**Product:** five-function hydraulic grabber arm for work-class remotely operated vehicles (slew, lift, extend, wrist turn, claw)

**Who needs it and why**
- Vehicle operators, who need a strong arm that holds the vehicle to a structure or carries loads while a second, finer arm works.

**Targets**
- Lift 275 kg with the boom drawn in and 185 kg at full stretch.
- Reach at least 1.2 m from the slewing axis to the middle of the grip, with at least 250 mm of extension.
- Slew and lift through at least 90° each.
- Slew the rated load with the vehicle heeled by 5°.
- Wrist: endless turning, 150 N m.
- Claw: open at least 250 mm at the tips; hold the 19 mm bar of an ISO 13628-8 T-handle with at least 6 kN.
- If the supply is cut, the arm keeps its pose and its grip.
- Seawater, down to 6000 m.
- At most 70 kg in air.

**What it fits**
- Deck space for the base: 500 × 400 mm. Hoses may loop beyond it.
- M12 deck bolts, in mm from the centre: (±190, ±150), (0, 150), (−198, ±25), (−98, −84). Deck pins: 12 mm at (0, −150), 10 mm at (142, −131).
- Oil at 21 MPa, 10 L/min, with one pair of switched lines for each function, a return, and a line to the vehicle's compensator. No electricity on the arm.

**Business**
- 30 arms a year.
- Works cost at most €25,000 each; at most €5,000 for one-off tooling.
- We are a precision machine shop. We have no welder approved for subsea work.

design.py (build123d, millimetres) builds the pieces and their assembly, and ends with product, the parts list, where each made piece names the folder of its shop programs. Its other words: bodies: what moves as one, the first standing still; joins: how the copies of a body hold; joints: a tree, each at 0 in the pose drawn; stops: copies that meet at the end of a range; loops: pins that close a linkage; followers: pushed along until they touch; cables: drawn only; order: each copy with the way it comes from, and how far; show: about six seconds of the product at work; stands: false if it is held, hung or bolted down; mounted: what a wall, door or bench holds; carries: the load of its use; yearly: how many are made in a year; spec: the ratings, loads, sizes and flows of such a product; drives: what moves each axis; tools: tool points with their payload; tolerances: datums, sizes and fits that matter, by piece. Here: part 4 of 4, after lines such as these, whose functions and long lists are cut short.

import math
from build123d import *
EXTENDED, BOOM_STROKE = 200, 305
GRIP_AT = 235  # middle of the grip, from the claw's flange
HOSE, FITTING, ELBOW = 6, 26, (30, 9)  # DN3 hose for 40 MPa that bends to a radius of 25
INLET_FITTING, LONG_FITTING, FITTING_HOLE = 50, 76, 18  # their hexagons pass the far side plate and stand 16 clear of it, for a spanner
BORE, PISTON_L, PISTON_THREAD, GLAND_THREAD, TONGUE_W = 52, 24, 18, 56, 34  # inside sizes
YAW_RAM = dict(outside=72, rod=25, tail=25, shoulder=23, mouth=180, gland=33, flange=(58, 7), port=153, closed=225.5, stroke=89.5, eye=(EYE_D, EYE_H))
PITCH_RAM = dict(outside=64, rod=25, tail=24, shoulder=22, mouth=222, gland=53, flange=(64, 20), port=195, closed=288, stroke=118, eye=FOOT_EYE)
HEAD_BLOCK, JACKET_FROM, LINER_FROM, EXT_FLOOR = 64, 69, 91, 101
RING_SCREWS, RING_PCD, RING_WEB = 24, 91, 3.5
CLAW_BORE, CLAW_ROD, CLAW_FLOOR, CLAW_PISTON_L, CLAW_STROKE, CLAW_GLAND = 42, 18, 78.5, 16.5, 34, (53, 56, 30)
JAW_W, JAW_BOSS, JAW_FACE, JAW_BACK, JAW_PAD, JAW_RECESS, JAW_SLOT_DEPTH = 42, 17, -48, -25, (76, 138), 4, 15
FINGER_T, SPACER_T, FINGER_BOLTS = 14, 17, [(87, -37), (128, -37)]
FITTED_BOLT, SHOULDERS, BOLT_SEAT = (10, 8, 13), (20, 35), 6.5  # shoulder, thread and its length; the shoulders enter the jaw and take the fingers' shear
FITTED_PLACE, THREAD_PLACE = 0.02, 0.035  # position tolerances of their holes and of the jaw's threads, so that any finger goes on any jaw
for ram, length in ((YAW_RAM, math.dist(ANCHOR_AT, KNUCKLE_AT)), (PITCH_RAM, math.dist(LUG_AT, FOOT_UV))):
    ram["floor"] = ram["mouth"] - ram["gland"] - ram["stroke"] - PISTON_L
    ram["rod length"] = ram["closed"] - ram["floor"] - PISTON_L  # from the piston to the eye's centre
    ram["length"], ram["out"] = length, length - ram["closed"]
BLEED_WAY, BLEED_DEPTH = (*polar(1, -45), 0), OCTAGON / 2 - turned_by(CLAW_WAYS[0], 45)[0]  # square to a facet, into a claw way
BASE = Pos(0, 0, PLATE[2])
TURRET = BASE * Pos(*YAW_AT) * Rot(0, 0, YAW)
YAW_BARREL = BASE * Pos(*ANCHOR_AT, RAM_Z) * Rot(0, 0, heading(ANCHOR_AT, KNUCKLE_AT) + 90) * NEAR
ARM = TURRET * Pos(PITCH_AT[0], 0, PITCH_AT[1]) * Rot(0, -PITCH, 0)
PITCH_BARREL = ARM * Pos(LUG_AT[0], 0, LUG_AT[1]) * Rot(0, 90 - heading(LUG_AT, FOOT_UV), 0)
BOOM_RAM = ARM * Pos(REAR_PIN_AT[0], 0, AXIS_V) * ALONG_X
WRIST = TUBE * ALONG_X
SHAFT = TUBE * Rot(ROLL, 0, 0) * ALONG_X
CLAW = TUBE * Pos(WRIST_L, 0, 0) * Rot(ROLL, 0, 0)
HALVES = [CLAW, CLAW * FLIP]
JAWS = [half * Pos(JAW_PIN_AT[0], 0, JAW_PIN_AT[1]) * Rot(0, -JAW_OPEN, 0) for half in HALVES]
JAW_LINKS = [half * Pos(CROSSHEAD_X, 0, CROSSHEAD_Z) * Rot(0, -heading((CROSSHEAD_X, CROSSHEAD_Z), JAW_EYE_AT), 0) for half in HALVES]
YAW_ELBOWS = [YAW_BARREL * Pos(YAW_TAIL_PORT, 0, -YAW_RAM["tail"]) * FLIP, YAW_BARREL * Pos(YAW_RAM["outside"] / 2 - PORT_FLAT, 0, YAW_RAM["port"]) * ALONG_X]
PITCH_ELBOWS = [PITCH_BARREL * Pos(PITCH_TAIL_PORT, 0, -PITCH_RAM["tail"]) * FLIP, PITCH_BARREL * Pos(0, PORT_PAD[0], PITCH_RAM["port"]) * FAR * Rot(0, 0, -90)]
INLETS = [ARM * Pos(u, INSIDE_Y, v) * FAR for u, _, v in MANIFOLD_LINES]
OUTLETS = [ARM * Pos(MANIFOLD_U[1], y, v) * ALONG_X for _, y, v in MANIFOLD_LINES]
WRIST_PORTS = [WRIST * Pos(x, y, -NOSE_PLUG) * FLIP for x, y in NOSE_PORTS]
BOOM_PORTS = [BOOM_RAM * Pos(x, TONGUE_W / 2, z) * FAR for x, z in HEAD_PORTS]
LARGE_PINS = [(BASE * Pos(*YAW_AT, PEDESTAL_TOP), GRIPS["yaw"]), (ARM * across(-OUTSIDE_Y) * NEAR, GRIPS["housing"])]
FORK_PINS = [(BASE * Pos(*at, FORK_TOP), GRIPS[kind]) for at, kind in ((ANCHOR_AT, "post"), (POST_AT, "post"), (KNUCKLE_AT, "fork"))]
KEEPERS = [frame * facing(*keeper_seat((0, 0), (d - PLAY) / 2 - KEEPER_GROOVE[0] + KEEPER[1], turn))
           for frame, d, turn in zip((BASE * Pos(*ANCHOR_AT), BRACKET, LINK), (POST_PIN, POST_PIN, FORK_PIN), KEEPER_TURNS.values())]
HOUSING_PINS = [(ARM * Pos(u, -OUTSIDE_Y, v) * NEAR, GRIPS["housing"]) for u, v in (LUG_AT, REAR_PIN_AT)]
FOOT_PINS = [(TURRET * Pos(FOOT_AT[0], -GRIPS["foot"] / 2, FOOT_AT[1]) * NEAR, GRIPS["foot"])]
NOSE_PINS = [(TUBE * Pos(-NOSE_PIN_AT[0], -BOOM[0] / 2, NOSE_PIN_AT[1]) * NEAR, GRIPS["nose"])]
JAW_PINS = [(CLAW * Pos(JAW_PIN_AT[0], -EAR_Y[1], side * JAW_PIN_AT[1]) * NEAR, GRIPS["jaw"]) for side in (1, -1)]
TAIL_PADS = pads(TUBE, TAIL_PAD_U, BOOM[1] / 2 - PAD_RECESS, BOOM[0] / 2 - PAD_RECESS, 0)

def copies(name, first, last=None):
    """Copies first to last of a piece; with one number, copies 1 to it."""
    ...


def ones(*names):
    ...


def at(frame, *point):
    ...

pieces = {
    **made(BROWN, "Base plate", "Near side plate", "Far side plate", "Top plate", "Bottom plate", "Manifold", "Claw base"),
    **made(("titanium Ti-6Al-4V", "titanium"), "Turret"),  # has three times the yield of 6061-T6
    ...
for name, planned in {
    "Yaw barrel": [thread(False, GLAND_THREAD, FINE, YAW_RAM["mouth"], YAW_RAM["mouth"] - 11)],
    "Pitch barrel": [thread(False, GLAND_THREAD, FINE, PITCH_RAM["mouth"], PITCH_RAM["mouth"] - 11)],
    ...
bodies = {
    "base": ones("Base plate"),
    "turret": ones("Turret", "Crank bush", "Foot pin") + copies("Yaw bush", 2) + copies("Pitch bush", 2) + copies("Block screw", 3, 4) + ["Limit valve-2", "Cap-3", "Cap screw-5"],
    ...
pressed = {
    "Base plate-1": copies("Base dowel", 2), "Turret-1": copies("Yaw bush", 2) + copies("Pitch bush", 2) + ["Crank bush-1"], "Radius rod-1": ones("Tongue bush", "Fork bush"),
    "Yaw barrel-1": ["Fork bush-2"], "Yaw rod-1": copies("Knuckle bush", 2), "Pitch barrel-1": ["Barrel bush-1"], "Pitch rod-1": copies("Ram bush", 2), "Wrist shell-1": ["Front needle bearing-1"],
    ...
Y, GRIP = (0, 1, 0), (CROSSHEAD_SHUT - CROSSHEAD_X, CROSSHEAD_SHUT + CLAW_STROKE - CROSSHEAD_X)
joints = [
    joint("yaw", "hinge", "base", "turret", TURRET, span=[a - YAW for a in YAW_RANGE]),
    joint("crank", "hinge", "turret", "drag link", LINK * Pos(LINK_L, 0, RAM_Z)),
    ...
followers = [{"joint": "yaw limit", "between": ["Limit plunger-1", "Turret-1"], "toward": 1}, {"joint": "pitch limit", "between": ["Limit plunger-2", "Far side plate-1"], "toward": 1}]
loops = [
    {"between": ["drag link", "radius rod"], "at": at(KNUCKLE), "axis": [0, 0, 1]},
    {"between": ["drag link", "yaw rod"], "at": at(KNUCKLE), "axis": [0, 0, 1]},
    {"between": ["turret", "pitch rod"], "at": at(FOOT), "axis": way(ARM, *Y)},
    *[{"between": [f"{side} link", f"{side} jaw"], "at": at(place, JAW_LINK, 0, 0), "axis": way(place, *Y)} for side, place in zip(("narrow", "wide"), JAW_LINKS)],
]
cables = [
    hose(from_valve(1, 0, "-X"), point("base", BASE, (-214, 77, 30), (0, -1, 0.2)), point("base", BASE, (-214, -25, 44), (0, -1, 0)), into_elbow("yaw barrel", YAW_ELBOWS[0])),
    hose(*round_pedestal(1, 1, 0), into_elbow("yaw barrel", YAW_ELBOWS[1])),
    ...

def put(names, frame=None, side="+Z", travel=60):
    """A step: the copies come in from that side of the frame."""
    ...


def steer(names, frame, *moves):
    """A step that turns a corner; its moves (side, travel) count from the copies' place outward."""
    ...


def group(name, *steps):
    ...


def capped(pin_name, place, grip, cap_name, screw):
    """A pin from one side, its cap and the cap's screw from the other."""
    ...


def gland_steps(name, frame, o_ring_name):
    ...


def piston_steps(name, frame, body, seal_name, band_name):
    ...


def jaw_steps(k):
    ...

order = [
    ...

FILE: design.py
    group("pitch ram", put("Pitch barrel-1"), put("Barrel bush-1", ARM, "+Y"), put("@Pitch rod", PITCH_BARREL, "+Z", 220), put("Elbow-3", PITCH_BARREL, "-Z", 20), put("Elbow-4", ARM, "+Y", 20)),
    gland_steps("Boom", BOOM_RAM, "Jacket O-ring-2"),
    piston_steps("Boom", BOOM_RAM, "Boom piston-1", "Boom piston seal-1", "Boom piston band-1"),
    group("boom rod", put("Boom rod-1"), put("@Boom gland", BOOM_RAM, "-Z", 200),  # over the piston's end: the spanner flats at the other would cut its seals
          put("Small rod O-ring-1", BOOM_RAM, "-Z", 30), put("@Boom piston", BOOM_RAM, "-Z", 40)),
    group("boom ram", put("Boom head-1"), put("Way plug-1", BOOM_RAM, "+Z", 20), put("Jacket O-ring-1", BOOM_RAM), put("Liner O-ring-1", BOOM_RAM), put("Liner-1", BOOM_RAM, "+Z", 30), put("Jacket-1", BOOM_RAM, "+Z", 400),
          put("@boom rod", BOOM_RAM, "+Z", 200)),
    group("boom tube", put("Boom tube-1"), *[put(f"Wear pad-{5 + k}", place, "+Z", 20) for k, place in enumerate(TAIL_PADS)]),
    group("manifold", put("Manifold-1"), put(copies("Hose fitting", 5), ARM, "+X", 20)),
    group("housing", put("Far side plate-1"), put("Bottom plate-1", ARM, "-Y"), put(copies("Bottom screw", 6), ARM, "+Y"), put("Top plate-1", ARM, "-Y"), put(copies("Top screw", 6), ARM, "+Y"),
          put("@manifold", ARM, "-Y", 120), put("@boom ram", ARM, "+X", 540),  # with the hose coil on its jacket, which is screwed to the manifold from the open side
          put("Near side plate-1", ARM, "-Y"), put(copies("Bottom screw", 7, 12), ARM, "-Y"), put(copies("Top screw", 7, 12), ARM, "-Y"),
          put(copies("Manifold screw", 2), ARM, "-Y"), put(copies("Inlet fitting", 5), ARM, "+Y", 40), put(copies("Sleeve", 3, 4), ARM, "-X", 100),
          *capped("Housing pin-2", *HOUSING_PINS[1], "Cap-2", 4), put(copies("Long fitting", 2), ARM, "+Y", 70), put("Long gauge point-1", ARM, "-Y", 70),
          put("@boom tube", ARM, "+X", 480), put(copies("Wear pad", 4), ARM, "+X", 300), put("Mouth frame-1", ARM, "+X", 300), put(copies("Frame screw", 6), ARM, "+X", 20)),
    group("motor", put(["Motor case-1", "Motor rotor-1"]), put(copies("Motor dowel", 2), WRIST, "-Z", 20)),
    group("port plate", put("Port plate-1"), put("Tail bush-1", WRIST, "+Z", 30), put(copies("Shell dowel", 2), WRIST, "+Z", 20), put(copies("Port O-ring", 9), WRIST, "+Z", 20),
          put("@motor", WRIST, "+Z", 30), put(copies("Motor screw", 4), WRIST, "-Z", 30)),
    group("nose", put("Boom nose-1"), put("Bleed screw-1", WRIST, BLEED_WAY, 20), put(copies("Port O-ring", 10, 14), WRIST, "+Z", 20), put(copies("Hose fitting", 6, 10), WRIST, "-Z", 20)),
    group("wrist shaft", put("Wrist shaft-1"), put("Front race-1", WRIST, "-Z", 120), put("Thrust washer-1", WRIST, "-Z", 120)),
    group("wrist", put("Wrist shell-1"), *[put(name, WRIST, "+Z", 70) for name in copies("Rotary seal", 3)], put("Front needle bearing-1", WRIST),
          put("@wrist shaft", WRIST, "+Z", 140), *[put(name, WRIST) for name in copies("Seawater seal", 2)], put("Front ring-1", WRIST, "+Z", 20), put(copies("Ring screw", RING_SCREWS), WRIST, "+Z", 20),
          put("Rear thrust bearing-1", WRIST, "-Z", 70), put("Locknut-1", WRIST, "-Z"), put("Case O-ring-1", WRIST, "-Z", 20), put("@port plate", WRIST, "-Z"),
          put(copies("Port plate screw", 4), WRIST, "-Z", 40), put("@nose", WRIST, "-Z", 40), put(copies("Wrist bolt", 4) + copies("Flange screw", 4), WRIST, "-Z"), put(copies("Claw dowel", 2), WRIST, "+Z", 20)),
    *[group(f"link {k}", put(f"Jaw link-{k}"), put(copies("Link bush", 2 * k - 1, 2 * k), CLAW, "+Y", 20)) for k in (1, 2)],
    group("claw piston", put("Claw piston-1"), put("Claw piston seal-1", SHAFT, "+Z", 30)),
    group("claw gland", put("Claw gland-1"), put("Claw rod seal-1", SHAFT, "-Z", 30), put("Claw wiper-1", SHAFT, "+Z", 30), put("Claw gland O-ring-1", SHAFT, "-Z", 30)),
    group("claw", put("Claw base-1"), put("@claw gland", SHAFT, "-Z", 30), put("Crosshead-1", SHAFT, "+Z", 100), put("Small rod O-ring-2", SHAFT, "-Z", 30), put("@claw piston", SHAFT, "-Z", 30)),
    jaw_steps(1),
    jaw_steps(2),
    group("turret", put("Turret-1"), put("Yaw bush-1", BASE, "-Z"), put("Yaw bush-2", BASE), put("Pitch bush-1", ARM, "-Y", 40), put("Pitch bush-2", ARM, "+Y", 40),
          put("@pitch ram", TURRET, "+X", 100), *capped("Foot pin-1", *FOOT_PINS[0], "Cap-3", 5), put("Crank bush-1", BASE, "-Z"), put("Drag link-1", BASE, "-Z", 100),
          put("Cap-4", BASE, "+Z", 120), put("Cap screw-9", BASE, "+Z", 120)),
    put("Base plate-1"),
    put(copies("Base dowel", 2), BASE, "+Z", 30),
    put("Front bracket-1", BASE, "+Z", 30),
    put(copies("Base screw", 4), BASE, "-Z"),
    put(ones("Limit valve", "Limit plunger"), BASE, "+Z", 40),
    put("Drain block-1", BASE, "+Z", 40),
    put(copies("Block screw", 2) + copies("Block screw", 5, 6), BASE, "+Z", 40),
    put("@turret", BASE, "+Z", 100),
    put("Pedestal-1", BASE, "+Z", 180),
    put(copies("Base screw", 5, 14), BASE, "-Z"),
    *capped("Yaw pin-1", *LARGE_PINS[0], "Large cap-1", 1),
    *[put(name, BASE, "+Z", 40) for name in ones("Pilot plate", "Yaw valve", "Lock valve", "Pitch valve") + ["Lock valve-2", "Wrist valve-1"]],
    put(copies("Valve screw", 2), BASE, "+Z", 120),
    put("@housing", BASE, "+Z", 200),
    *capped("Pitch pin-1", *LARGE_PINS[1], "Large cap-2", 2),
    put(copies("Sleeve", 2), ARM, "-Z", 80),
    *capped("Housing pin-1", *HOUSING_PINS[0], "Cap-1", 3),
    put(["Limit valve-2", "Limit plunger-2"], TURRET, "+Y", 30),
    put(copies("Block screw", 3, 4), TURRET, "+Y", 40),
    put("@yaw ram", BASE, (1, -1, 0), 200),
    *[put(name, place, "+Z", grip + 5) for name, (place, grip) in zip(copies("Post pin", 2) + ["Fork pin-1"], FORK_PINS)],

    *[put(f"Keeper screw-{k + 1}", place, "+Z", 30) for k, place in enumerate(KEEPERS)],
    put("Short anode-1", BASE, "+Z", 20),
    put("Gauge point-1", ARM, "-Y", 20),
    put("@wrist", WRIST, "+Z", 80),  # the boom's rod and hoses are drawn out of the tube, screwed to the nose's back there, and pull it home
    *capped("Nose pin-1", *NOSE_PINS[0], "Small cap-1", 6),
    put("@claw", SHAFT, "+Z", 60),
    *[steer(copies("Claw bolt", 3 * k + 1, 3 * k + 3), half, ("+X", 23), ("+Z", 40)) for k, half in enumerate(HALVES)],  # from the side, behind the crosshead
    *[put(f"@link {k + 1}", place, "+X", 40) for k, place in enumerate(JAW_LINKS)],
    put(copies("Crosshead pin", 2), CLAW, "+Y", 40),
    *[step for k, place in enumerate(JAWS) for step in (put(f"@jaw {k + 1}", place, "+Z", 60), put(f"Link pin-{k + 1}", place, "+Y"), *capped(f"Jaw pin-{k + 1}", *JAW_PINS[k], f"Small cap-{k + 2}", k + 7))],
    *[step for k, side in enumerate(("-Y", "+Y")) for step in (put(f"Finger-{k + 1}", JAWS[0], side, 40), put(copies("Finger bolt", 2 * k + 1, 2 * k + 2), JAWS[0], side, 40))],
    *[step for k, side in enumerate(("-Y", "+Y")) for step in (put(f"Finger spacer-{k + 1}", JAWS[1], side, 40), put(f"Finger-{k + 3}", JAWS[1], side, 40), put(copies("Long finger bolt", 2 * k + 1, 2 * k + 2), JAWS[1], side))],
]

# From the mouth of a fitting to the room that it feeds, or to the next fitting.
oil_ways = [
    *[(at(elbows[0], ELBOW[0] - 2, 0, ELBOW[1]), at(frame, 0, 0, ram["floor"] + 10)) for elbows, frame, ram in ((YAW_ELBOWS, YAW_BARREL, YAW_RAM), (PITCH_ELBOWS, PITCH_BARREL, PITCH_RAM))],
    *[(at(elbows[1], ELBOW[0] - 2, 0, ELBOW[1]), at(frame, *room))
      for elbows, frame, room in ((YAW_ELBOWS, YAW_BARREL, (1.1 - BORE / 2, 0, YAW_RAM["port"])), (PITCH_ELBOWS, PITCH_BARREL, (20, 0, PITCH_RAM["mouth"] - PITCH_RAM["gland"] - 5)))],
    (at(BOOM_PORTS[0], 0, 0, LONG_FITTING - 2), at(BOOM_RAM, 0, 0, EXT_FLOOR + 10)),
    (at(INLETS[0], 0, 0, INLET_FITTING - 2), at(OUTLETS[0], 0, 0, FITTING - 2)),
    (at(WRIST_PORTS[0], 0, 0, FITTING - 2), at(SHAFT, 0, 0, CLAW_FLOOR + 10)),
]


def fitted_holes(face, depths, size):
    """The holes for a finger's two shoulder screws, which are finished in one holding and measured from the face that they seat on."""
    return {"datums": [[sum(JAW_PAD) / 2, face, FINGER_BOLTS[0][1]], *[[x, depths[0], z] for x, z in FINGER_BOLTS]],
            "features": [{"at": [x, y, z], "size": size, "position": FITTED_PLACE} for y in depths for x, z in FINGER_BOLTS]}


tolerances = {
    "Jaw": fitted_holes(JAW_W / 2, [side * (JAW_W - BOLT_SEAT) / 2 for side in (1, -1)], "H6"),
    "Finger": fitted_holes(FINGER_T / 2, [0], "H6"),
    "Finger spacer": fitted_holes(SPACER_T / 2, [0], "H7"),
}
tolerances["Jaw"]["features"] += [{"at": [x, 0, z], "d": FITTED_BOLT[1], "position": THREAD_PLACE} for x, z in FINGER_BOLTS]

product = {
    "name": "Five-function hydraulic grabber arm",
    "yearly": 30,
    "pieces": pieces,
    "bodies": bodies,
    "joins": [[part, seat, "press"] for seat, parts in pressed.items() for part in parts],
    "joints": joints,
    "loops": loops,
    "followers": followers,
    "stops": [{"joint": "extend", "at": -EXTENDED, "between": ["Boom piston-1", "Boom head-1"]}, {"joint": "extend", "at": BOOM_STROKE - EXTENDED, "between": ["Boom piston-1", "Boom gland-1"]},
              {"joint": "grip", "at": round(GRIP[0], 2), "between": ["Claw piston-1", "Wrist shaft-1"]}, {"joint": "grip", "at": round(GRIP[1], 2), "between": ["Claw piston-1", "Claw gland-1"]}],
    # At 21 MPa. Yaw: 34 kN either way, since the yaw valve relieves its cap side at 16 MPa; the lever is 23.5 mm at the ends of the swing, which gives the rating, and 65 mm at most.
    # Pitch: 44.6 kN of push on a lever of 72 to 79 mm from -14 to 35 degrees, where the rating holds and 275 kg retracted ask 2.78 kN m at most; 3.16 kN m at the lower stop.
    # Higher up the load falls faster than the lever: 2.49 kN m at 60 degrees and 1.21 at 89.5. The pitch valve relieves the rod side at 12 MPa, so the ram pulls the boom down with 19.6 kN.
    # Boom: 10.3 kN in, 16.9 kN out. Roll: 80 cm3 a turn gives 267 N m, 80% of it at the motor's hub; seals and bearings take about 30 of that.
    "drives": [
        {"joint": "yaw", "by": ["Yaw barrel-1", "Yaw rod-1"], "rated": 790, "peak": 2200, "speed": 20, "brake": True},
        {"joint": "pitch", "by": ["Pitch barrel-1", "Pitch rod-1"], "rated": 3200, "peak": 3540, "speed": 20, "brake": True},
        {"joint": "extend", "by": ["Liner-1", "Boom rod-1"], "rated": 10300, "peak": 16900, "speed": 75, "brake": True},
        {"joint": "roll", "by": ["Motor case-1", "Motor rotor-1"], "rated": 210, "peak": 210, "speed": 120},
        {"joint": "grip", "by": ["Wrist shaft-1", "Crosshead-1"], "rated": 23700, "peak": 29000, "speed": 10, "brake": True},
    ],
    "tools": [{"on": "Claw base-1", "at": at(CLAW, GRIP_AT, 0, 0), "payload_kg": 185}],  # at full reach; retracted it lifts 275 kg
    "cables": cables,
    "order": order,
    "tolerances": tolerances,
    "stands": False,
    "mounted": ["Base plate-1"],
    "show": [
        {"move": {"yaw": 85, "pitch": 15, "extend": -180}, "seconds": 1.4},
        {"move": {"pitch": -20, "extend": 100, "roll": -90}, "seconds": 1.3},
        {"move": {"grip": round(GRIP[0], 1) + 1}, "seconds": 0.7},
        {"move": {"pitch": 45, "extend": -190, "roll": 180}, "seconds": 1.3},
        {"move": {"yaw": 0, "pitch": 8, "extend": 0, "roll": 0}, "seconds": 1.3},
        {"move": {"pitch": 0, "grip": 0}, "seconds": 0.7},
    ],
    "carries": [{"on": ["Jaw-1", "Jaw-2"], "newtons": 1815}],
    "spec": {
        "grams": 60000,
        "loads": [{"in": barrel_name, "bar": 210} for barrel_name in ones("Yaw barrel", "Pitch barrel", "Liner", "Jacket", "Wrist shaft", "Manifold")] + [{"joint": "roll", "newton_metres": 150}],
        "flows": [{"of": "oil", "bar": 210, "in": start, "out": end, "bore": 2.5} for start, end in oil_ways],
        "work": [{"drive": "yaw ram", "by": "fluid", "out": "yaw", "travel": 105, "rated": 34000}, {"drive": "pitch ram", "by": "fluid", "out": "pitch", "travel": 105, "rated": 44600},
                 {"drive": "grip", "by": "fluid", "out": "narrow jaw", "travel": 47, "newtons": 420000, "rated": 23700}],
    },
}
